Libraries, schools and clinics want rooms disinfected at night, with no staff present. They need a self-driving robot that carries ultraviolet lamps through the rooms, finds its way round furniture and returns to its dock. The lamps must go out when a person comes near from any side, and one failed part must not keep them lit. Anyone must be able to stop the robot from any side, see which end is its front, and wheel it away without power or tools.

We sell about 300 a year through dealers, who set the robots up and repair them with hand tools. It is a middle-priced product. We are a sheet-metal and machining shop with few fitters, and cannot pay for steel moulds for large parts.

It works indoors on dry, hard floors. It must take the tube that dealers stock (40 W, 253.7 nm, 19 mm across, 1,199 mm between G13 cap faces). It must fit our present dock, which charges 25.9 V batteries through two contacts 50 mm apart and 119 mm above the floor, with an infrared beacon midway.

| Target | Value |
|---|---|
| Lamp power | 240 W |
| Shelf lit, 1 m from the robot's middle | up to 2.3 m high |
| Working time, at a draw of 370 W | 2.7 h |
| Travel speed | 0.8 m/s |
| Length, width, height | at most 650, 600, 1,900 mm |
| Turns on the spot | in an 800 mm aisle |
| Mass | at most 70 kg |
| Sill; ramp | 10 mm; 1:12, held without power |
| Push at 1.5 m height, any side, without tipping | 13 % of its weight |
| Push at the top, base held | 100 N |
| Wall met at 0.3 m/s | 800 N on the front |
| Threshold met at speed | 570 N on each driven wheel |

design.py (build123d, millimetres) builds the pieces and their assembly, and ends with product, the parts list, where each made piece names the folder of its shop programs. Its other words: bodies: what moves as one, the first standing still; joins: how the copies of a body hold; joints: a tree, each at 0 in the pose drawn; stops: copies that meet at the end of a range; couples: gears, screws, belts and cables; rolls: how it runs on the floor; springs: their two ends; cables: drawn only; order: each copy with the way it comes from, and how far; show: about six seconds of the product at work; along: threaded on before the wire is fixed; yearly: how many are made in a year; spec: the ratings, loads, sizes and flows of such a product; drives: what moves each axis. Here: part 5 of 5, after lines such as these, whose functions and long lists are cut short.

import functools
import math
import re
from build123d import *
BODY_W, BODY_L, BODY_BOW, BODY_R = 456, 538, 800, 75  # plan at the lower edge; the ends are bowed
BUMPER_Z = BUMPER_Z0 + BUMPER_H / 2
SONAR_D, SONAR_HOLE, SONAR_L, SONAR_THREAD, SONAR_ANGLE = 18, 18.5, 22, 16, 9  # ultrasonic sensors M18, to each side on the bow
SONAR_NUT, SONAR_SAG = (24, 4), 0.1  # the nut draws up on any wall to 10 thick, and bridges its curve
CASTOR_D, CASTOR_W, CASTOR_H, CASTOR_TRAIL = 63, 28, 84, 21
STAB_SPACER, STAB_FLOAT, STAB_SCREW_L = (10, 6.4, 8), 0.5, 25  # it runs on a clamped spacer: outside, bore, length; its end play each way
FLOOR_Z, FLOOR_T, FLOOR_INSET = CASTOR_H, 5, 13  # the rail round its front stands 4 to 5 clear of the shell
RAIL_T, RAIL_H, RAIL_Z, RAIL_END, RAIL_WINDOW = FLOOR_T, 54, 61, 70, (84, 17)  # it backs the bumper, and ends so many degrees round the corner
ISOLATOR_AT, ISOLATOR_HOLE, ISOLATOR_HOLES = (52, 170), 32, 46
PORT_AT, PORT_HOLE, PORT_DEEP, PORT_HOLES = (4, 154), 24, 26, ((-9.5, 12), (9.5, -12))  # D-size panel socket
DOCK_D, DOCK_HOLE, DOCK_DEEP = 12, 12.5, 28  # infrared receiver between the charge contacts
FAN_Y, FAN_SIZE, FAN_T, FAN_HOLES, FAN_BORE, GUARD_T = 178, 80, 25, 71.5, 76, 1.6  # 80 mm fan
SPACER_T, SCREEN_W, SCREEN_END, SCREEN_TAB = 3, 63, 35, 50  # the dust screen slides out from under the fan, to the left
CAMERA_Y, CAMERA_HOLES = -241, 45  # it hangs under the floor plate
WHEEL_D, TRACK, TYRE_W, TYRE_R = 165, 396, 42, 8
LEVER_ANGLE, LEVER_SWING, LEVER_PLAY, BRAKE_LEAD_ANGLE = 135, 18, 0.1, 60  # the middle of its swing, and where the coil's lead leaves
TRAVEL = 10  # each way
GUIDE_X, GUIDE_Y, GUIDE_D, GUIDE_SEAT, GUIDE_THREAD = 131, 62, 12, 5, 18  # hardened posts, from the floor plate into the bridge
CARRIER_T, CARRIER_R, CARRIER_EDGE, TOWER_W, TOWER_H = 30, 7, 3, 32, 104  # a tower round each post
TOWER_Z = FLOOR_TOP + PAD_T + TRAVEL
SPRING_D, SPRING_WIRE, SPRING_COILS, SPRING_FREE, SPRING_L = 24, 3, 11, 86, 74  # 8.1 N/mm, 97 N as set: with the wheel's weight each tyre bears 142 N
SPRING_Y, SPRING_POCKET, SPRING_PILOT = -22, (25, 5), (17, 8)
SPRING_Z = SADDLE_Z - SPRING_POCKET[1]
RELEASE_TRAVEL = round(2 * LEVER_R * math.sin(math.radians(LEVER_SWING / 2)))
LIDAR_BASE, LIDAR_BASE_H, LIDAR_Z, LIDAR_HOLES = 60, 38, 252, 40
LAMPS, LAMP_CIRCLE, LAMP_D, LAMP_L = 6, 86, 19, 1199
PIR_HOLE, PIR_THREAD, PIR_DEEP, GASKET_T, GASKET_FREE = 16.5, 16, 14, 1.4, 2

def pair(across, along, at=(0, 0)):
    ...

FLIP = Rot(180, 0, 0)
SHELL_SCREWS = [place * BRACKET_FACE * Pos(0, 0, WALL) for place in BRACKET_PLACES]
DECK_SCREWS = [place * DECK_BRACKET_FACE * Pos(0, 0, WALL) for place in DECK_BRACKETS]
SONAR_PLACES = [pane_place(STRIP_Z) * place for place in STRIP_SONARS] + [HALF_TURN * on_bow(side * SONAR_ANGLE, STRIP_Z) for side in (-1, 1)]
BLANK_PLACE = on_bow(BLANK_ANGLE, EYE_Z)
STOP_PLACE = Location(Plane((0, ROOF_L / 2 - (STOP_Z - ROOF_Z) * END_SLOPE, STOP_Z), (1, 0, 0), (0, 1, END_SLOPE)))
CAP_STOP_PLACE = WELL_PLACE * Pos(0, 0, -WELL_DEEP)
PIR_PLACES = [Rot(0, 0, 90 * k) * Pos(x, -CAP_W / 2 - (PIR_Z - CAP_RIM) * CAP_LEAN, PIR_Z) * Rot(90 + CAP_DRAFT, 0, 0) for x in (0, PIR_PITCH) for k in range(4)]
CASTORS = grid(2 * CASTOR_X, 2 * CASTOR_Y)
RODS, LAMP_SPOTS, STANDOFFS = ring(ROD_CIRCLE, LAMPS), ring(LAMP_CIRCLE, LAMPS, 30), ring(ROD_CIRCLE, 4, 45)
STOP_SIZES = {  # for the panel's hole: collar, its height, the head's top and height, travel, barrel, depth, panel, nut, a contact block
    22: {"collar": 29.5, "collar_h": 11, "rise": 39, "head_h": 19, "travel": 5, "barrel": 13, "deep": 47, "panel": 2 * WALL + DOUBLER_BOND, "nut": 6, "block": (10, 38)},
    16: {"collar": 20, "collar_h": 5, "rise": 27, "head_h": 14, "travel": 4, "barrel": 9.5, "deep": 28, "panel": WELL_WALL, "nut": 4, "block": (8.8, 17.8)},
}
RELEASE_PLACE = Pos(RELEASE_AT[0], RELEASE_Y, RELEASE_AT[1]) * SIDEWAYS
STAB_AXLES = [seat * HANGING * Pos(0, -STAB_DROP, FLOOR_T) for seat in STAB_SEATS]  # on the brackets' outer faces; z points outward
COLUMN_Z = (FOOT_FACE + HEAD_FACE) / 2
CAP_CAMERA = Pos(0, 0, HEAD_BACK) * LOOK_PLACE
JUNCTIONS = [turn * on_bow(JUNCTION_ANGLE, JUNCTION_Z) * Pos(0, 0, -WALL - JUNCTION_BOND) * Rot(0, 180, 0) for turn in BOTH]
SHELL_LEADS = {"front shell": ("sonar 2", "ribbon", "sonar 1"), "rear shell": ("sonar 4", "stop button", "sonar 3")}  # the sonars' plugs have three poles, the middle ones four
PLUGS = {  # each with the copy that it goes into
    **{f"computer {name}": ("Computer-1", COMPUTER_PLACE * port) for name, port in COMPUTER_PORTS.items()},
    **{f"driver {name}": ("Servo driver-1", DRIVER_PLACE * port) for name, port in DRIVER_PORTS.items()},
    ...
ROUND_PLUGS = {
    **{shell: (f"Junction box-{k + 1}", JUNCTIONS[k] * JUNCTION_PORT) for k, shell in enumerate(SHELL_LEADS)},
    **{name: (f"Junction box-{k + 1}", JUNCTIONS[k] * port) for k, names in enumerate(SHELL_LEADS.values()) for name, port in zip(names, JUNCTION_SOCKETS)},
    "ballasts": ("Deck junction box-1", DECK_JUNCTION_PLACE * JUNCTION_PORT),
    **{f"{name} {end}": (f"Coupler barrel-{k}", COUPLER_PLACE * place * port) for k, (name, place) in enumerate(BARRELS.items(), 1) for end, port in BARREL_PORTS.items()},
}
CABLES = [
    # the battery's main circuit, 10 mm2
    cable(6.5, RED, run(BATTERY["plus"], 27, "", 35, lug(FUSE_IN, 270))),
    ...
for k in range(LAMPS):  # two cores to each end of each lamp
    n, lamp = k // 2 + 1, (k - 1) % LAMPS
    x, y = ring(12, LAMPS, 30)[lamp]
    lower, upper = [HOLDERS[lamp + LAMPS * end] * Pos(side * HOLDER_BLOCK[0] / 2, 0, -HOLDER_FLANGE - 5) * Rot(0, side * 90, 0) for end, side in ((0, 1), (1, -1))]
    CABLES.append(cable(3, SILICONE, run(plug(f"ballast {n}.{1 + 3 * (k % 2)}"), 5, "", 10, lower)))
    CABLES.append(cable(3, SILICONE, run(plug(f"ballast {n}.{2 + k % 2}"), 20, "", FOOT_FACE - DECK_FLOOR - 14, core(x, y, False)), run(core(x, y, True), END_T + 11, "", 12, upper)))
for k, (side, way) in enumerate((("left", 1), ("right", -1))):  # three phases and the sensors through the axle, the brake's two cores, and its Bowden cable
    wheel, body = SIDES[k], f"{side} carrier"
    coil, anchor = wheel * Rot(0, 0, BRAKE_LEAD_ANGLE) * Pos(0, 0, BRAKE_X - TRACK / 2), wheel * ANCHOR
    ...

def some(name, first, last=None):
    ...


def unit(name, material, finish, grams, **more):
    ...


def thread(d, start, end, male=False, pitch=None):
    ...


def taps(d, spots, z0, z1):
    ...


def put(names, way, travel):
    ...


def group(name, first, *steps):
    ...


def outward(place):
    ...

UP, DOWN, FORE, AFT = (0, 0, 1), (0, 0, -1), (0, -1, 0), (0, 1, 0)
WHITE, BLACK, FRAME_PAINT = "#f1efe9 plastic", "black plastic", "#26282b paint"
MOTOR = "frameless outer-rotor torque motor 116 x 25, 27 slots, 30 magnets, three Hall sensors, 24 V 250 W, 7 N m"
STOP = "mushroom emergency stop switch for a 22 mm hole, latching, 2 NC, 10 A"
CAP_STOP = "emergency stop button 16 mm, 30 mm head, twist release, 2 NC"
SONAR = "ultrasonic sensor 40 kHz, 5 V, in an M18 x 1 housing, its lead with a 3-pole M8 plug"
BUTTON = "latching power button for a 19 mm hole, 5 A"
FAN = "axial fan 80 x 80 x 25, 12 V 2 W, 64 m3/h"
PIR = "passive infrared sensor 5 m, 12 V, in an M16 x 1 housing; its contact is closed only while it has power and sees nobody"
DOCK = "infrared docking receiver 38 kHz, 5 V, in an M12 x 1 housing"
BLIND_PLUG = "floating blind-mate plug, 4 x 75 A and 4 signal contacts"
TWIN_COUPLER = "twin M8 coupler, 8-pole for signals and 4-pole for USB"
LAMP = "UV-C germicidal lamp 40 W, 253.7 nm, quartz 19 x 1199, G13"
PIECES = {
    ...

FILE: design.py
    "Key": unit("round-ended shaft key 6 x 6 x 14 to DIN 6885", "steel C45", "bright steel", 3.6),
    "Circlip": unit("shaft circlip DIN 471 20 x 1.2, groove 19 x 1.3", "spring steel", "blackened steel", 1.3, flexible=True),
    "Shaft seal": unit("rotary shaft seal 17 x 30 x 7, type A, nbr", "rubber", "black rubber", 7.4),
    "Motor stator": unit(MOTOR, "electrical steel", "steel", 620),
    "Motor winding": unit(MOTOR, "copper", "copper", 330),
    "Hall board": unit(MOTOR, "FR4", "green plastic", 1),
    "Motor rotor": unit(MOTOR, "steel ring with neodymium magnets", "nickel", 410),
    "Encoder ring": unit("magnetic encoder ring 50 x 38 x 3, 1024 pulses", "ferrite", "dark grey plastic", 12),
    "Encoder reader": unit("incremental magnetic encoder reader, 5 V", "FR4", "green plastic", 3),
    "Grommet": unit("rubber grommet for a 30 mm hole, 30 x 24, 2 mm panel", "rubber", "black rubber", 4.2, flexible=True),
    "Floor bush": unit("snap-in rubber cable bush for a 22 mm hole, 5 mm panel", "rubber", "black rubber", 0.6, flexible=True),
    "Cable bush": unit("snap-in rubber cable bush for a 12 mm hole, 5 mm panel", "rubber", "black rubber", 0.3, flexible=True),
    "Lead sleeve": unit("silicone insulating sleeve 7 x 6, cut to 10 mm", "silicone", "white rubber", 0.1, flexible=True),
    "Column standoff": unit("hexagon standoff M5 x 30, female-female, 8 across flats, steel", "steel", "zinc steel", 9, threads=taps(5, [(0, 0)], 0, 13) + taps(5, [(0, 0)], 30, 17)),
    "Lid standoff": unit("hexagon standoff M5 x 40, female-female, 8 across flats, steel", "steel", "zinc steel", 13, threads=taps(5, [(0, 0)], 0, 13) + taps(5, [(0, 0)], 40, 27)),
    "Board standoff": unit("brass board spacer M3 x 20 with a 6 mm stud", "brass", "brass", 4.4, threads=[thread(3, (0, 0, 0), (0, 0, -6), male=True), *taps(3, [(0, 0)], 20, 14)]),
    "Battery": unit("lithium-ion battery pack 25.9 V 50 Ah, 60 A, with protection board, thermistor, handle, and a recessed socket for power, blocked charge port and serial data", "steel case", "#2456a4 paint", 10000),
    "Battery plug": unit(BLIND_PLUG, "PBT-GF30", BLACK, 46),
    "Battery plug contact": unit(BLIND_PLUG, "copper, tinned", "tin", 6),
    "Bar foam": unit("self-adhesive foam strip 150 x 25 x 12", "foam rubber", "black rubber", 7),
    "Lip foam": unit("self-adhesive foam strip 200 x 5 x 3", "foam rubber", "grey rubber", 0.5),
    "Ring terminal": unit("insulated ring lug M5 for 6 mm2", "copper, tinned", "tin", 1.6),
    "Computer": unit("fanless computer 12 V 25 W with Wi-Fi, USB, Ethernet, RS485, TTL serial and speaker output", "aluminium", "dark grey paint", 800),
    "Servo driver": unit("dual hub-motor servo driver 24 V, 2 x 15 A, 30 A peak, RS485, with two 24 V 1 A brake outputs", "aluminium", "black paint", 450),
    "Converter": unit("DC-DC converter 24 V to 12 V 10 A with remote on", "aluminium", "aluminium", 280),
    "Bus bar": unit("negative bus bar 100 A, 4 studs M5", "PA6", BLACK, 70),
    "Fuse holder": unit("MIDI fuse holder with 60 A 32 V fuse", "PA6", BLACK, 45),
    "Contactor": unit("DC contactor 50 A, coil 12 V 2 W, with a mirror contact and a four-core lead", "PBT", "grey plastic", 130),
    "Battery switch": unit("rotary battery isolator switch 100 A 48 V", "PA6", "red plastic", 120, threads=taps(4, pair(0, ISOLATOR_HOLES), 0, -10)),
    "Service socket": unit("D-size panel socket, RJ45 feed-through", "zinc", BLACK, 25, threads=taps(3, PORT_HOLES, 0, -6)),
    "Power button": unit(BUTTON, "stainless steel 304", "stainless steel", 25, threads=[thread(19, (0, 0, 0), (0, 0, -16), male=True, pitch=1)]),
    "Power button nut": unit(BUTTON, "brass", "nickel", 4, threads=[thread(19, (0, 0, 0), (0, 0, 3), pitch=1)]),
    **{
        f"{name} {part}": piece
        for name, bought, d, pitch, grams in (("Stop button", STOP, 22, 1.5, (14, 9, 4, 28)), ("Cap stop", CAP_STOP, 16, 1, (5, 6, 1.5, 5)))
        for part, piece in (
            ("body", unit(bought, "PA6", "yellow plastic", grams[0], threads=[thread(d, (0, 0, -STOP_SIZES[d]["barrel"]), (0, 0, -0.5), male=True, pitch=pitch)])),
            ("head", unit(bought, "PA6", "red plastic", grams[1])),
            ("nut", unit(bought, "PA6", "grey plastic", grams[2], threads=[thread(d, (0, 0, -STOP_SIZES[d]["panel"] - STOP_SIZES[d]["nut"]), (0, 0, -STOP_SIZES[d]["panel"]), pitch=pitch)])),
            ("contacts", unit(bought, "PA6", "grey plastic", grams[3])),
        )
    },
    "Speaker": unit("voice loudspeaker 52 mm square, 8 ohm, 5 W", "zinc steel", "zinc steel", 105),
    "Fan frame": unit(FAN, "PBT-GF30", BLACK, 44),
    "Fan rotor": unit(FAN, "PBT-GF30", "dark grey plastic", 30),
    "Finger guard": unit("wire finger guard 80 x 80, holes on a 71.5 square", "steel", "chrome", 14),
    "Dust screen": unit("slide-out dust filter for an 80 mm fan, on a magnet frame", "bonded ferrite magnet", BLACK, 12),
    "Green LED bar": unit("self-adhesive LED bar, green, 12 V 1 W", "PC", "#12e0a0 plastic", 4),
    "Lidar": unit("2D lidar, 270 degrees, 25 m, USB 5 V 3 W", "PC", BLACK, 180, threads=taps(4, pair(LIDAR_HOLES, 0), 0, 10)),
    "Depth camera": unit("infrared stereo depth camera 90 x 25 x 26, USB 5 V 2.5 W", "aluminium", BLACK, 70, threads=taps(4, pair(CAMERA_HOLES, 0), 0, 8)),
    "Cap camera": unit("depth camera module 76 x 12 x 15, USB 5 V 2 W", "aluminium", BLACK, 25),
    "Gyroscope": unit("six-axis gyroscope module, USB 5 V", "aluminium", "black paint", 40),
    "Ultrasonic sensor": unit(SONAR, "PBT", BLACK, 8, threads=[thread(SONAR_D, (0, 0, 0), (0, 0, -SONAR_THREAD), male=True, pitch=1)]),
    "Sonar nut": unit(SONAR, "PBT", BLACK, 1.3, threads=[thread(SONAR_D, (0, 0, 0), (0, 0, SONAR_NUT[1]), pitch=1)]),
    "Person sensor": unit(PIR, "HDPE", "light grey plastic", 4, threads=[thread(PIR_THREAD, (0, 0, 0), (0, 0, -PIR_DEEP), male=True, pitch=1)]),
    "Dock receiver": unit(DOCK, "PC", BLACK, 8, threads=[thread(DOCK_D, (0, 0, 0), (0, 0, -DOCK_DEEP), male=True, pitch=1)]),
    "Dock receiver nut": unit(DOCK, "PA6", BLACK, 1, threads=[thread(DOCK_D, (0, 0, 0), (0, 0, 4), pitch=1)]),
    "Sensor gasket": unit("foam rubber washer 21 x 16 x 2", "foam rubber", "grey rubber", 0.1),
    "Sensor nut": unit(PIR, "PA6", "white plastic", 1, threads=[thread(PIR_THREAD, (0, 0, 0), (0, 0, 4), pitch=1)]),
    "Ribbon switch": unit("safety ribbon switch 12 x 4 x 500, 24 V 0.1 A, with end resistor, its lead with a 4-pole M8 plug", "TPE", "yellow plastic", 30, flexible=True),
    "Ballast": unit("electronic ballast for two 40 W UV-C lamps, 24 V DC input, 3.7 A, with inrush limiter, enable input and lamp-lit output", "aluminium", "aluminium", 320),
    "Plug": unit("keyed cable plug 12 x 9", "PA6", "grey plastic", 3),
    "Round plug": unit("keyed M8 cable plug, 10 x 22", "TPU", BLACK, 4),
    "Junction box": unit("distribution box with three M8 sockets, and an 8-pole M8 socket for its trunk lead", "PA6", "grey plastic", 30),
    "Deck junction box": unit("potted junction box with three leads and an 8-pole M8 socket", "PA6", "grey plastic", 25),
    "Deck coupler": unit(TWIN_COUPLER, "PA6", "grey plastic", 11),
    "Coupler barrel": unit(TWIN_COUPLER, "brass", "nickel", 7),
    "Distribution block": unit("two-pole distribution block 30 A with two input studs and three two-pole sockets, each behind its own 7.5 A blade fuse", "PA6", "grey plastic", 60),
    "Lamp holder": unit("G13 rotary-lock lamp holder with a sprung face, 3 mm travel, ceramic, 2 A 250 V", "ceramic", "white ceramic", 24),
    "UV lamp tube": unit(LAMP, "quartz glass", "#eaf8ff plastic", 150),
    "UV lamp cap": unit(LAMP, "aluminium", "aluminium", 8),
}

BODIES, JOINTS, JOINS, STOPS, COUPLES, SPRINGS, WHEELS = {"frame": ["Floor plate-1"]}, [], [], [], [], [], []
ON_CARRIER = (
    "Carrier", "Clamp cap", "Damper body", "Clip spacer", "Cable clip", "Clip liner", "Carrier clip screw", "Axle", "Axle boot", "Key", "Lead sleeve",
    "Motor stator", "Motor winding", "Hall board", "Circlip", "Wave washer", "Encoder reader", "Drum bearing inner", "Cover bearing inner", "Brake body",
)
for n, side, way in ((1, "left", 1), (2, "right", -1)):
    axle, two, four = [way * TRACK / 2, 0, WHEEL_D / 2], (2 * n - 1, 2 * n), (4 * n - 3, 4 * n)
    BODIES[f"{side} carrier"] = [*(f"{name}-{n}" for name in ON_CARRIER), *(copy for name in ("Bush tube", "Clamp screw", "Brake screw") for copy in some(name, *two)), *some("Ball bush", *four)]
    BODIES[f"{side} wheel"] = [
        *(f"{name}-{n}" for name in ("Drum", "Tyre", "Motor rotor", "Motor cover", "Drum bearing outer", "Cover bearing outer", "Shaft seal", "Encoder ring", "Hub plug", "Brake disc")),
        *some("Cover screw", 6 * n - 5, 6 * n),
    ]
    BODIES[f"{side} brake lever"] = [f"Brake lever-{n}"]
    JOINTS += [
        {"name": f"{side} suspension", "type": "slide", "on": "frame", "moves": f"{side} carrier", "at": [way * GUIDE_X, GUIDE_Y, TOWER_Z + TOWER_H / 2], "axis": UP, "range": [-TRAVEL, TRAVEL], "holds_by": "load"},
        {"name": f"{side} wheel", "type": "hinge", "on": f"{side} carrier", "moves": f"{side} wheel", "at": axle, "axis": [1, 0, 0]},
        {"name": f"{side} brake lever", "type": "hinge", "on": f"{side} carrier", "moves": f"{side} brake lever", "at": axle, "axis": [-way, 0, 0], "range": [0, LEVER_SWING]},
    ]
    STOPS += [{"joint": f"{side} suspension", "at": at, "between": [f"Carrier-{n}", f"Stop ring-{k}"]} for at, k in zip((-TRAVEL, TRAVEL), four)]
    COUPLES.append({"follows": f"{side} brake lever", "drive": "brake release", "ratio": LEVER_SWING / RELEASE_TRAVEL, "cable": True})
    SPRINGS.append({"copy": f"Spring-{n}", "from": [f"{side} carrier", [way * GUIDE_X, way * SPRING_Y, SPRING_Z]], "to": ["frame", [way * GUIDE_X, way * SPRING_Y, SPRING_Z + SPRING_L]]})
    WHEELS.append([f"{side} wheel", f"Tyre-{n}"])
    JOINS += [[bush, f"Carrier-{n}", "glue"] for bush in some("Ball bush", *four)]  # retaining compound
    JOINS += [[ring_copy, post_copy, "press"] for ring_copy, post_copy in zip(some("Stop ring", *four), 2 * some("Guide post", *two))]
    JOINS += [[nut, f"Side wall-{n}", "press"] for nut in some("Wall nut", 3 * n - 2, 3 * n)]
    JOINS += [
        [f"{a}-{n}", f"{b}-{n}", how]
        for a, b, how in (
            ("Drum bearing outer", "Drum", "press"), ("Cover bearing outer", "Motor cover", "press"), ("Hub plug", "Drum", "press"), ("Axle boot", "Axle", "press"),
            ("Lead sleeve", "Axle", "glue"), ("Shaft seal", "Motor cover", "press"), ("Encoder ring", "Motor cover", "glue"), ("Encoder reader", "Motor stator", "glue"), ("Motor rotor", "Drum", "glue"), ("Tyre", "Drum", "glue"),
        )
    ]
for n, (x, y) in enumerate(CASTORS, 1):
    BODIES[f"castor fork {n}"], BODIES[f"castor wheel {n}"] = [f"Castor fork-{n}"], [f"Castor wheel-{n}"]
    JOINTS += [
        {"name": f"castor swivel {n}", "type": "hinge", "on": "frame", "moves": f"castor fork {n}", "at": [x, y, FLOOR_Z], "axis": UP},
        {"name": f"castor roll {n}", "type": "hinge", "on": f"castor fork {n}", "moves": f"castor wheel {n}", "at": [x, y + CASTOR_TRAIL, CASTOR_D / 2], "axis": [1, 0, 0]},
    ]
    WHEELS.append([f"castor roll {n}", f"Castor wheel-{n}"])
for n, axle in enumerate(STAB_AXLES, 1):
    BODIES[f"stabiliser wheel {n}"] = [f"Stabiliser wheel-{n}"]
    JOINTS.append({"name": f"stabiliser wheel {n}", "type": "hinge", "on": "frame", "moves": f"stabiliser wheel {n}", "at": list((axle * Pos(0, 0, STAB_SPACER[2] / 2)).position), "axis": [1, 0, 0]})
for joint, moving, fixed, place, axis, travel in (
    ("stop button", "Stop button head-1", "Stop button body-1", STOP_PLACE, outward(STOP_PLACE * FLIP), STOP_SIZES[22]["travel"]),
    ("cap stop button", "Cap stop head-1", "Cap stop body-1", CAP_STOP_PLACE, DOWN, STOP_SIZES[16]["travel"]),
    ("brake release", "Release knob-1", "Release barrel-1", RELEASE_PLACE, AFT, RELEASE_TRAVEL),
):
    BODIES[joint] = [moving]
    JOINTS.append({"name": joint, "type": "slide", "on": "frame", "moves": joint, "at": list(place.position), "axis": axis, "range": [0, travel], "holds_by": [moving, fixed]})
    STOPS.append({"joint": joint, "at": travel, "between": [moving, fixed]})
CLINCHED = {"Bulkhead-1": (some("Top nut", 1, 4), some("Tray nut", 1, 10)), "Bulkhead-2": (some("Top nut", 5, 8), some("Tray nut", 11, 14))}
BRACKETS = some("Shell bracket", 1, 8) + some("Deck bracket", 1, 4)
STABILISERS = some("Stabiliser bracket", 1, 4) + some("Stabiliser skid", 1, 4)
JOINS += [
    *([f"Side wall-{i}", f"Bulkhead-{j}", "weld"] for i in (1, 2) for j in (1, 2)),  # spot welds
    ["Bumper rail-1", "Floor plate-1", "weld"],  # stitched from below
    *([name, "Floor plate-1", "weld"] for name in STABILISERS),  # a fillet along each face, from below
    *([nut, bulkhead, "press"] for bulkhead, nuts in CLINCHED.items() for row in nuts for nut in row),
    *([standoff, "Rear tray-1", "press"] for standoff in some("Clinch standoff", 1, 4)),
    *([f"Bracket nut-{k}", bracket, "press"] for k, bracket in enumerate(BRACKETS, 1)),
    *([f"Foot nut-{k}", f"Shell bracket-{k}", "press"] for k in range(1, 9)),
    *([f"Cable bush-{k}", "Upper plate-1" if k < 5 else "Deck plate-1", "snap"] for k in range(1, 9)),
    ["Floor bush-1", "Floor plate-1", "snap"],
    *([f"Grommet-{k + 1}", f"Bulkhead-{k // 4 + 1}", "snap"] for k in range(8)),
    *([name, "Front shell-1", "glue"] for name in ("Front strip-1", "Front cap-1", "Junction box-1", *some("Seam tab", 1, 2))),
    ["Bumper-1", "Front shell-1", "glue"],  # by removable tape; it is changed with its ribbon switch
    *([name, "Rear shell-1", "glue"] for name in ("Junction box-2", "Stop doubler-1")),
    *([foam, "Upper plate-1", "glue"] for foam in some("Lip foam", 1, 2)),
    ["Deck junction box-1", "Deck plate-1", "glue"],
    ["Stop well-1", "Cap lid-1", "glue"],
    *([name, "Floor plate-1", "glue"] for name in some("Green LED bar", 1, 4)),
    *([f"{name}-{k}", copy, "press"] for name, plugs in (("Plug", PLUGS), ("Round plug", ROUND_PLUGS)) for k, (copy, _) in enumerate(plugs.values(), 1)),  # they latch
    ["Bar foam-1", "Battery bar-1", "glue"],
    ["Battery mat-1", "Rear tray-1", "glue"],
    ["Ribbon switch-1", "Bumper-1", "glue"],
    ["Top cover-1", "Upper plate-1", "glue"],  # by removable tape; it lifts on the posts, off the screws
    ["Cap tray-1", "Column head-1", "glue"],
    ["Cap camera-1", "Camera pod-1", "glue"],
    ["Dust screen-1", "Floor plate-1", "magnet"],
]


def wheel_steps(n, way):
    """A hub motor is built on the bench, and then its suspension round it.

    The drum goes over the stator on a mandrel that is screwed into the axle's end; the mandrel comes out, and the hub plug goes in.
    The setting screw stays backed off until the robot stands on its wheels.
    """
    out, back, two, four = (way, 0, 0), (-way, 0, 0), (2 * n - 1, 2 * n), (4 * n - 3, 4 * n)
    bushes, rings = some("Ball bush", *four), some("Stop ring", *four)
    return [
        group(f"drum {n}", f"Drum-{n}", put([f"Drum bearing inner-{n}", f"Drum bearing outer-{n}"], back, 60), put(f"Motor rotor-{n}", back, 50), put(f"Tyre-{n}", out, 55)),
        group(f"cover {n}", f"Motor cover-{n}", put([f"Cover bearing inner-{n}", f"Cover bearing outer-{n}"], out, 25), put(f"Encoder ring-{n}", out, 15), put(f"Shaft seal-{n}", back, 15)),
        group(f"stator {n}", [f"Motor stator-{n}", f"Motor winding-{n}", f"Hall board-{n}"], put(f"Encoder reader-{n}", back, 25)),
        group(
            f"wheel {n}", f"Axle-{n}", put(f"Key-{n}", DOWN, 15), put(f"Lead sleeve-{n}", UP, 15), put(f"@stator {n}", out, 60), put(f"Circlip-{n}", out, 25), put(f"Wave washer-{n}", out, 15),
            put(f"@drum {n}", out, 70), put(f"@cover {n}", back, 70), put(some("Cover screw", 6 * n - 5, 6 * n), back, 25), put(f"Hub plug-{n}", out, 10),
            put([f"Brake body-{n}", f"Brake disc-{n}", f"Brake lever-{n}"], back, 50), put(f"Axle boot-{n}", back, 15),
        ),
        group(f"carrier {n}", f"Carrier-{n}", put(bushes[:2], DOWN, 60), put(some("Bush tube", *two), UP, 80), put(bushes[2:], UP, 35)),
        group(f"setter {n}", f"Setting screw-{n}", put(f"Setting nut-{n}", DOWN, 45)),
        group(f"bridge {n}", f"Bridge-{n}", put(f"@setter {n}", UP, 40)),
        group(
            f"suspension {n}", f"@wheel {n}", put(f"@carrier {n}", UP, 140), put(some("Brake screw", *two), back, 45), put(f"Clamp cap-{n}", DOWN, 70), put(some("Clamp screw", *two), DOWN, 70),
            put(f"Clip spacer-{n}", back, 20), put([f"Cable clip-{n}", f"Clip liner-{n}"], back, 20), put(f"Carrier clip screw-{n}", back, 35),
            put(some("Guide post", *two), UP, 130), put(rings[:2], DOWN, 95), put(rings[2:], UP, 15),
            put(f"Spring-{n}", UP, 95), put(f"Spring pilot-{n}", UP, 30), put([f"Damper body-{n}", f"Damper rod-{n}"], UP, 100),
            put(f"@bridge {n}", UP, 50), put([*some("Upper guide screw", *two), f"Damper nut-{n}"], UP, 45),
        ),
        group(f"side wall {n}", f"Side wall-{n}", put(some("Wall nut", 3 * n - 2, 3 * n - 1), back, 10), put(f"Wall nut-{3 * n}", out, 30)),
    ]


def sonar_steps(*numbers):
    """The plug goes through the hole and the nut first."""
    return [put(f"{name}-{k}", outward(side), 30) for k in numbers for name, side in (("Ultrasonic sensor", SONAR_PLACES[k - 1]), ("Sonar nut", SONAR_PLACES[k - 1] * FLIP))]


def stop_steps(name, place):
    return [put([f"{name} body-1", f"{name} head-1"], outward(place), 30), *(put(f"{name} {part}-1", outward(place * FLIP), 25) for part in ("nut", "contacts"))]


def plug_steps(*units):
    return [put(f"Plug-{k}", outward(place), 8) for k, (copy, place) in enumerate(PLUGS.values(), 1) if copy.split("-")[0] in units]


def round_steps(*names):
    return [put(f"Round plug-{k}", outward(place), 8) for k, (name, (_, place)) in enumerate(ROUND_PLUGS.items(), 1) if name in names]


ORDER = [
    *wheel_steps(1, 1),
    *wheel_steps(2, -1),
    *(group(f"bulkhead {n}", bulkhead, put(top, DOWN, 10), put(web, AFT if n == 1 else FORE, 10)) for n, (bulkhead, (top, web)) in enumerate(CLINCHED.items(), 1)),
    *(
        group(f"bracket {n}", bracket, put(f"Bracket nut-{n}", outward(screw * FLIP), 30), *[put(f"Foot nut-{n}", UP, 25)] * (screw in SHELL_SCREWS))
        for n, (bracket, screw) in enumerate(zip(BRACKETS, SHELL_SCREWS + DECK_SCREWS), 1)
    ),
    group("box", "@bulkhead 1", *(put(f"@side wall {n}", AFT, 40) for n in (1, 2)), put("@bulkhead 2", AFT, 40)),
    group("release", "Release bracket-1", put(["Release barrel-1", "Release knob-1"], AFT, 55), put("Release nut-1", FORE, 50)),
    group("bar", "Battery bar-1", put("Bar foam-1", AFT, 20)),
    group(
        "rear tray", "Rear tray-1", put(some("Clinch standoff", 1, 4), FORE, 15), put("Control board-1", AFT, 20), put(some("Control board screw", 1, 4), AFT, 20),
        put(["Converter-1", "Bus bar-1", "Fuse holder-1", *some("Contactor", 1, 2)], AFT, 20), put(some("Rear unit screw", 1, 10), AFT, 60), *plug_steps("Converter"),
    ),
    group("charge block", "Charge block-1", put(some("Charge contact", 1, 2), AFT, 25), put(some("Contact nut", 1, 2), FORE, 20)),
    group(
        "rear panel", "Rear panel-1", put("Power button-1", AFT, 40), put("Power button nut-1", FORE, 40), put("@charge block", AFT, 20), put(some("Charge block screw", 1, 2), FORE, 30),
        put("Dock receiver-1", AFT, 35), put("Dock receiver nut-1", FORE, 25), put(some("Ring terminal", 1, 2), FORE, 20), put(some("Terminal nut", 1, 2), FORE, 20),
        put(["Speaker-1", "Battery switch-1", "Service socket-1"], FORE, 40), put([*some("Speaker screw", 1, 4), *some("Switch screw", 1, 2), *some("Socket screw", 1, 2)], AFT, 25), put(some("Speaker nut", 1, 4), FORE, 40),
    ),
    group("lidar", "Lidar cradle-1", put("Lidar-1", UP, 50), put(some("Lidar screw", 1, 2), DOWN, 15)),
    group("upper plate", "Upper plate-1", put(some("Cable bush", 1, 4), DOWN, 10), put(some("Deck post", 1, 4), UP, 20), put(some("Lower post screw", 1, 8), DOWN, 25), put(some("Lip foam", 1, 2), UP, 60)),
    group("bumper", "Bumper-1", put("Ribbon switch-1", AFT, 110)),
    group(
        "front shell", "Front shell-1", put("Front strip-1", AFT, 60), put("Seam tab-1", (-1, 0, 0), 20), put("Seam tab-2", (1, 0, 0), 20), put("Front cap-1", outward(BLANK_PLACE), 10),
        put("Junction box-1", outward(JUNCTIONS[0]), 30), *sonar_steps(1, 2), put("@bumper", FORE, 110), *round_steps("front shell", *SHELL_LEADS["front shell"]),
    ),
    group(
        "rear shell", "Rear shell-1", put("Junction box-2", outward(JUNCTIONS[1]), 30), put("Stop doubler-1", outward(STOP_PLACE * FLIP), 20),
        *sonar_steps(3, 4), *stop_steps("Stop button", STOP_PLACE), *round_steps("rear shell", *SHELL_LEADS["rear shell"]),
    ),
    group("lid", "Cap lid-1", put("Stop well-1", UP, 25), *stop_steps("Cap stop", CAP_STOP_PLACE)),
    group(
        "deck", "Deck plate-1", put(some("Cable bush", 5, 8), UP, 10), put(some("Column standoff", 1, 4), UP, 20), put(some("Standoff screw", 1, 4), DOWN, 25),
        *(put(f"@bracket {n}", UP, 30) for n in range(9, 13)), put(some("Bracket screw", 1, 4), UP, 35),
        put([*some("Ballast", 1, 3), "Distribution block-1", "Deck junction box-1"], UP, 40), put(["Deck coupler-1", *some("Coupler barrel", 1, 2)], UP, 40),
        put(some("Ballast screw", 1, 10), UP, 40), *plug_steps("Ballast", "Distribution block"),
    ),
    group("column", "Column foot-1", put(some("Lamp holder", 1, 6), DOWN, 30), put(some("Holder screw", 1, 12), DOWN, 25), put("Reflector core-1", UP, 20), put(some("Core screw", 1, 6), DOWN, 45)),
    *(group(f"rod {n}", f"Guard rod-{n}", put(f"Rod stud-{n}", DOWN, 20)) for n in range(1, LAMPS + 1)),
    group("pod", "Camera pod-1", put("Cap camera-1", outward(CAP_CAMERA), 25)),
    group(
        "head", "Column head-1", put(some("Lamp holder", 7, 12), UP, 30), put(some("Holder screw", 13, 24), UP, 25), put(some("Lid standoff", 1, 4), UP, 20), put(some("Head screw", 1, 4), DOWN, 35),
        put("Cap tray-1", DOWN, 85), put("@pod", UP, 70), put(some("Pod screw", 1, 2), UP, 60), put(some("Board standoff", 1, 4), UP, 60),
        *(put(f"{name}-{k}", outward(side), 20) for k, place in enumerate(PIR_PLACES, 1) for name, side in (("Sensor gasket", place), ("Person sensor", place), ("Sensor nut", place * FLIP))),
    ),
    {"put": ["Floor plate-1"]},
    put("Bumper rail-1", FORE, 100),
    put(STABILISERS, DOWN, 60),
    *(put([f"Castor plate-{n}", f"Castor fork-{n}", f"Castor wheel-{n}"], DOWN, 20) for n in range(1, 5)),
    put(some("Castor screw", 1, 16), DOWN, 85),
    put(some("Castor nut", 1, 16), UP, 15),
    put(some("Green LED bar", 1, 4), DOWN, 85),
    put(["Fan spacer-1", "Floor bush-1", "Gyroscope-1", *some("Battery strap", 1, 2)], UP, 30),
    put(["Fan frame-1", "Fan rotor-1"], UP, 20),
    put("Finger guard-1", UP, 20),
    {"put": ["Dust screen-1"], "path": [[SCREEN_END + FAN_SIZE / 2 + 0.1, 0, 0], [0, 0, 60]]},
    {"put": ["Depth camera-1"], "path": [[0, 15, 0], [0, 0, -60]]},
    *(put(f"@bracket {n}", UP, 30) for n in range(1, 9)),
    put(some("Slot screw", 1, 8), DOWN, 85),  # left slack; they are drawn up from below once the shells are screwed to the brackets
    *(  # a shim under each wheel sets its height over the floor, before the nut is drawn up
        put(f"Stabiliser {part}-{n}", outward(side), travel)
        for n, axle in enumerate(STAB_AXLES, 1)
        for part, side, travel in (("spacer", axle, 20), ("wheel", axle, 20), ("screw", axle, 35), ("nut", axle * FLIP, 15))
    ),
    put([*some("Fan screw", 1, 4), *some("Camera screw", 1, 2), *some("Gyroscope screw", 1, 2), *some("Strap screw", 1, 4)], UP, 45),
    put("@box", UP, 200),
    put(some("Bulkhead screw", 1, 8), UP, 240),
    put(some("Grommet", 1, 4), FORE, 15),
    put(some("Grommet", 5, 8), AFT, 15),
    *(
        step
        for n, way in ((1, 1), (2, -1))
        for step in (
            put(f"@suspension {n}", (way, 0, 0), 140), put(some("Lower guide screw", 2 * n - 1, 2 * n), DOWN, 110), put(some("Bridge screw", 2 * n - 1, 2 * n), (way, 0, 0), 120),
            put([f"Cable clip-{n + 2}", f"Clip liner-{n + 2}"], (-way, 0, 0), 20), put(f"Wall clip screw-{n}", (-way, 0, 0), 20),
        )
    ),
    {"put": some("Battery runner", 1, 2), "path": [[0, 0, 9], [0, -360, 0]]},
    put(some("Runner screw", 1, 6), UP, 240),
    put("@rear tray", UP, 230),
    put(some("Tray screw", 1, 4), AFT, 60),
    put("Battery mat-1", FORE, 380),
    put(["Battery plug-1", *some("Battery plug contact", 1, 4)], AFT, 60),
    put(some("Battery plug screw", 1, 2), AFT, 60),
    put("@rear panel", UP, 160),
    put(some("Panel screw", 1, 2), UP, 130),
    put("@release", UP, 210),  # its cables go through the far grommets, and are hooked to the levers
    put(some("Release screw", 1, 2), UP, 210),
    put(some("Front tray", 1, 2), FORE, 60),
    put(some("Front tray screw", 1, 8), FORE, 60),
    put(["Computer-1", "Servo driver-1"], FORE, 60),
    put(some("Front unit screw", 1, 8), FORE, 60),
    put("@upper plate", UP, 60),
    put(some("Upper plate screw", 1, 8), UP, 60),
    {"put": ["@lidar"], "path": [[0, 0, -40], [0, -200, 0]]},
    put(some("Cradle screw", 1, 2), DOWN, 60),
    *plug_steps("Computer", "Servo driver", "Depth camera", "Gyroscope", "Lidar"),
    put("Top cover-1", UP, 60),
    put("@deck", UP, 30),
    put(some("Upper post screw", 1, 8), UP, 50),
    *round_steps("ballasts", "link below", "camera below"),
    put("@column", UP, 30),
    put(some("Foot screw", 1, 4), UP, 30),
    *(put(f"@rod {n}", UP, 25) for n in range(1, LAMPS + 1)),
    put("Deck cover-1", UP, 1310),
    put("@head", UP, 80),
    put([*some("Core screw", 7, 12), *some("Rod screw", 1, 6)], UP, 80),
    *({**step, "aside": {"Deck cover-1": [0, 0, 150]}} for step in round_steps("link above", "camera above")),
    *(put(f"Deck screw-{k}", outward(place), 20) for k, place in enumerate(DECK_SCREWS, 1)),
    put("Cap board-1", UP, 30),
    put(some("Cap board screw", 1, 4), UP, 30),
    put("@lid", UP, 50),  # its stop button is plugged in on the way
    put(some("Lid screw", 1, 4), UP, 25),
    put("Battery-1", FORE, 380),
    put("@bar", FORE, 180),
    put(some("Bar screw", 1, 2), FORE, 180),
    put("@front shell", FORE, 300),  # each shell is plugged in on its way
    put("@rear shell", AFT, 280),
    *(put(f"Shell screw-{k}", outward(place), 20) for k, place in enumerate(SHELL_SCREWS, 1)),
    *({**put([f"UV lamp tube-{k + 1}", *some("UV lamp cap", 2 * k + 1, 2 * k + 2)], (x / LAMP_CIRCLE, y / LAMP_CIRCLE, 0), 200), "turn": {"at": [x, y, COLUMN_Z], "axis": UP, "angle": 90}} for k, (x, y) in enumerate(LAMP_SPOTS)),
]

product = {
    "name": "UV-C disinfection robot",
    "yearly": 300,
    "pieces": PIECES,
    "bodies": BODIES,
    "joins": JOINS,
    "joints": JOINTS,
    "stops": STOPS,
    "couples": COUPLES,
    "springs": SPRINGS,
    "drives": [{"joint": f"{side} wheel", "by": [f"Motor stator-{n}", f"Motor rotor-{n}"], "rated": 7, "peak": 14, "speed": 700, "brake": True} for n, side in ((1, "left"), (2, "right"))],
    "rolls": {"along": FORE, "wheels": WHEELS},  # it also turns on the spot, by its wheels' difference

    # Rails
    #   25.9 V main, 60 A     battery > blind-mate plug > 60 A fuse > isolator > both contactors, 10 mm2; return over the bus bar. The charge contacts go to the battery's blocked port.
    #   25.9 V drives, 40 A   drive contactor > servo driver, 6 mm2. The driver gives 15 A a motor, 30 A at peak, and 0.33 A a brake.
    #   25.9 V lamps, 11 A    lamp contactor > left rear post > distribution block, 6 mm2 > a two-pole socket and a 7.5 A fuse for each ballast: 3.7 A, 4.2 A on an empty pack.
    #   12 V, 10 A            converter, which the power button switches on > computer 2.1 A, and control board 1 A behind its 2 A fuse > cap board 0.1 A.
    #   5 V, 0.1 A            regulator on the control board; the computer's USB sockets give 5 V too.
    # Loads and inputs
    #   each hub motor        servo driver; one 6.5 cable through the axle, with three phases of 1.5 mm2 in PTFE
    #   Halls and encoders    servo driver; in the same cable. The Halls in the stator's slots commutate, and the encoder only counts.
    #   each brake            servo driver, "left brake" and "right brake"; its springs close it whenever the driver has no supply: 4 N m, twice what a 1:12 ramp asks.
    #                         The knob at the rear frees both without power; the driver then finds their coils open, and drives no wheel.
    #   six lamps             two to a ballast; a silicone lead to each end, the upper ones through the core
    #   two stop buttons      control board, "rear shell", and cap board, "stop". Their first contacts, in series, feed both contactor coils, so either cuts drives and lamps;
    #                         their second ones, in series, feed the ballasts' enable line.
    #   person sensors        cap board, which reaches the control board's "cap" through the core and the right rear post. The four in the middle of the sides
    #                         hold the relay that passes the lamp contactor's coil, and the four beside them the relay that passes the enable line;
    #                         before each run the controller cuts them one at a time, and sees that sensor's relay drop and close again.
    #   contactors            low-side switches on the control board, "drive contactor" and "lamp contactor"; each mirror contact tells of a weld. The lamps' one closes before the ballasts are enabled.
    #   ballasts              control board, "ballasts": the enable line, and a lamp-lit line from each
    #   battery               control board, "battery": charge, current and temperature on a serial line, and a line that locks out lamps and drives while it charges
    #   dock receiver         control board, "dock"
    #   fan, green LED bars   low-side switches on the control board, "fan" and "light 1" to "light 4"
    #   bumper, ultrasonics   inputs of the control board, "front shell" and "rear shell"
    #   lidar, two cameras, gyroscope, speaker, service socket, servo driver (RS485), control board (serial)   a lead each to the computer
    "cables": CABLES,
    "order": ORDER,
    "show": [
        {"light": True, "seconds": 0.6},
        {"move": {"roll": 700}, "seconds": 2.2},
        {"move": {"left suspension": TRAVEL, "right suspension": TRAVEL}, "seconds": 0.4},
        {"move": {"left suspension": 0, "right suspension": 0}, "seconds": 0.4},
        {"move": {f"castor swivel {n}": 180 for n in range(1, 5)}, "seconds": 0.7},
        {"move": {"roll": 0}, "seconds": 2.2},
    ],
    "spec": {
        "size": [500, 560, 1690],
        "grams": 55000,
        "volts": 25.9,
        "watts": 370,
        "run_hours": 2.7,
        "loads": [
            {"on": "Column head-1", "newtons": 100, "way": AFT},  # the column's strength with the base held; standing free, it leans onto its stabilisers
            *({"on": name, "newtons": 590, "way": UP} for name in ("Stabiliser wheel-1", "Stabiliser skid-1")),  # the robot leans on one alone
            {"on": "Bumper rail-1", "newtons": 800, "way": AFT, "at": [0, FLOOR_INSET - RAIL_T - BODY_L / 2, BUMPER_Z]},  # a wall, met at 0.3 m/s
            *({"on": f"Drum-{n}", "newtons": 570, "way": UP} for n in (1, 2)),  # a threshold, met at speed
        ],
    },
}
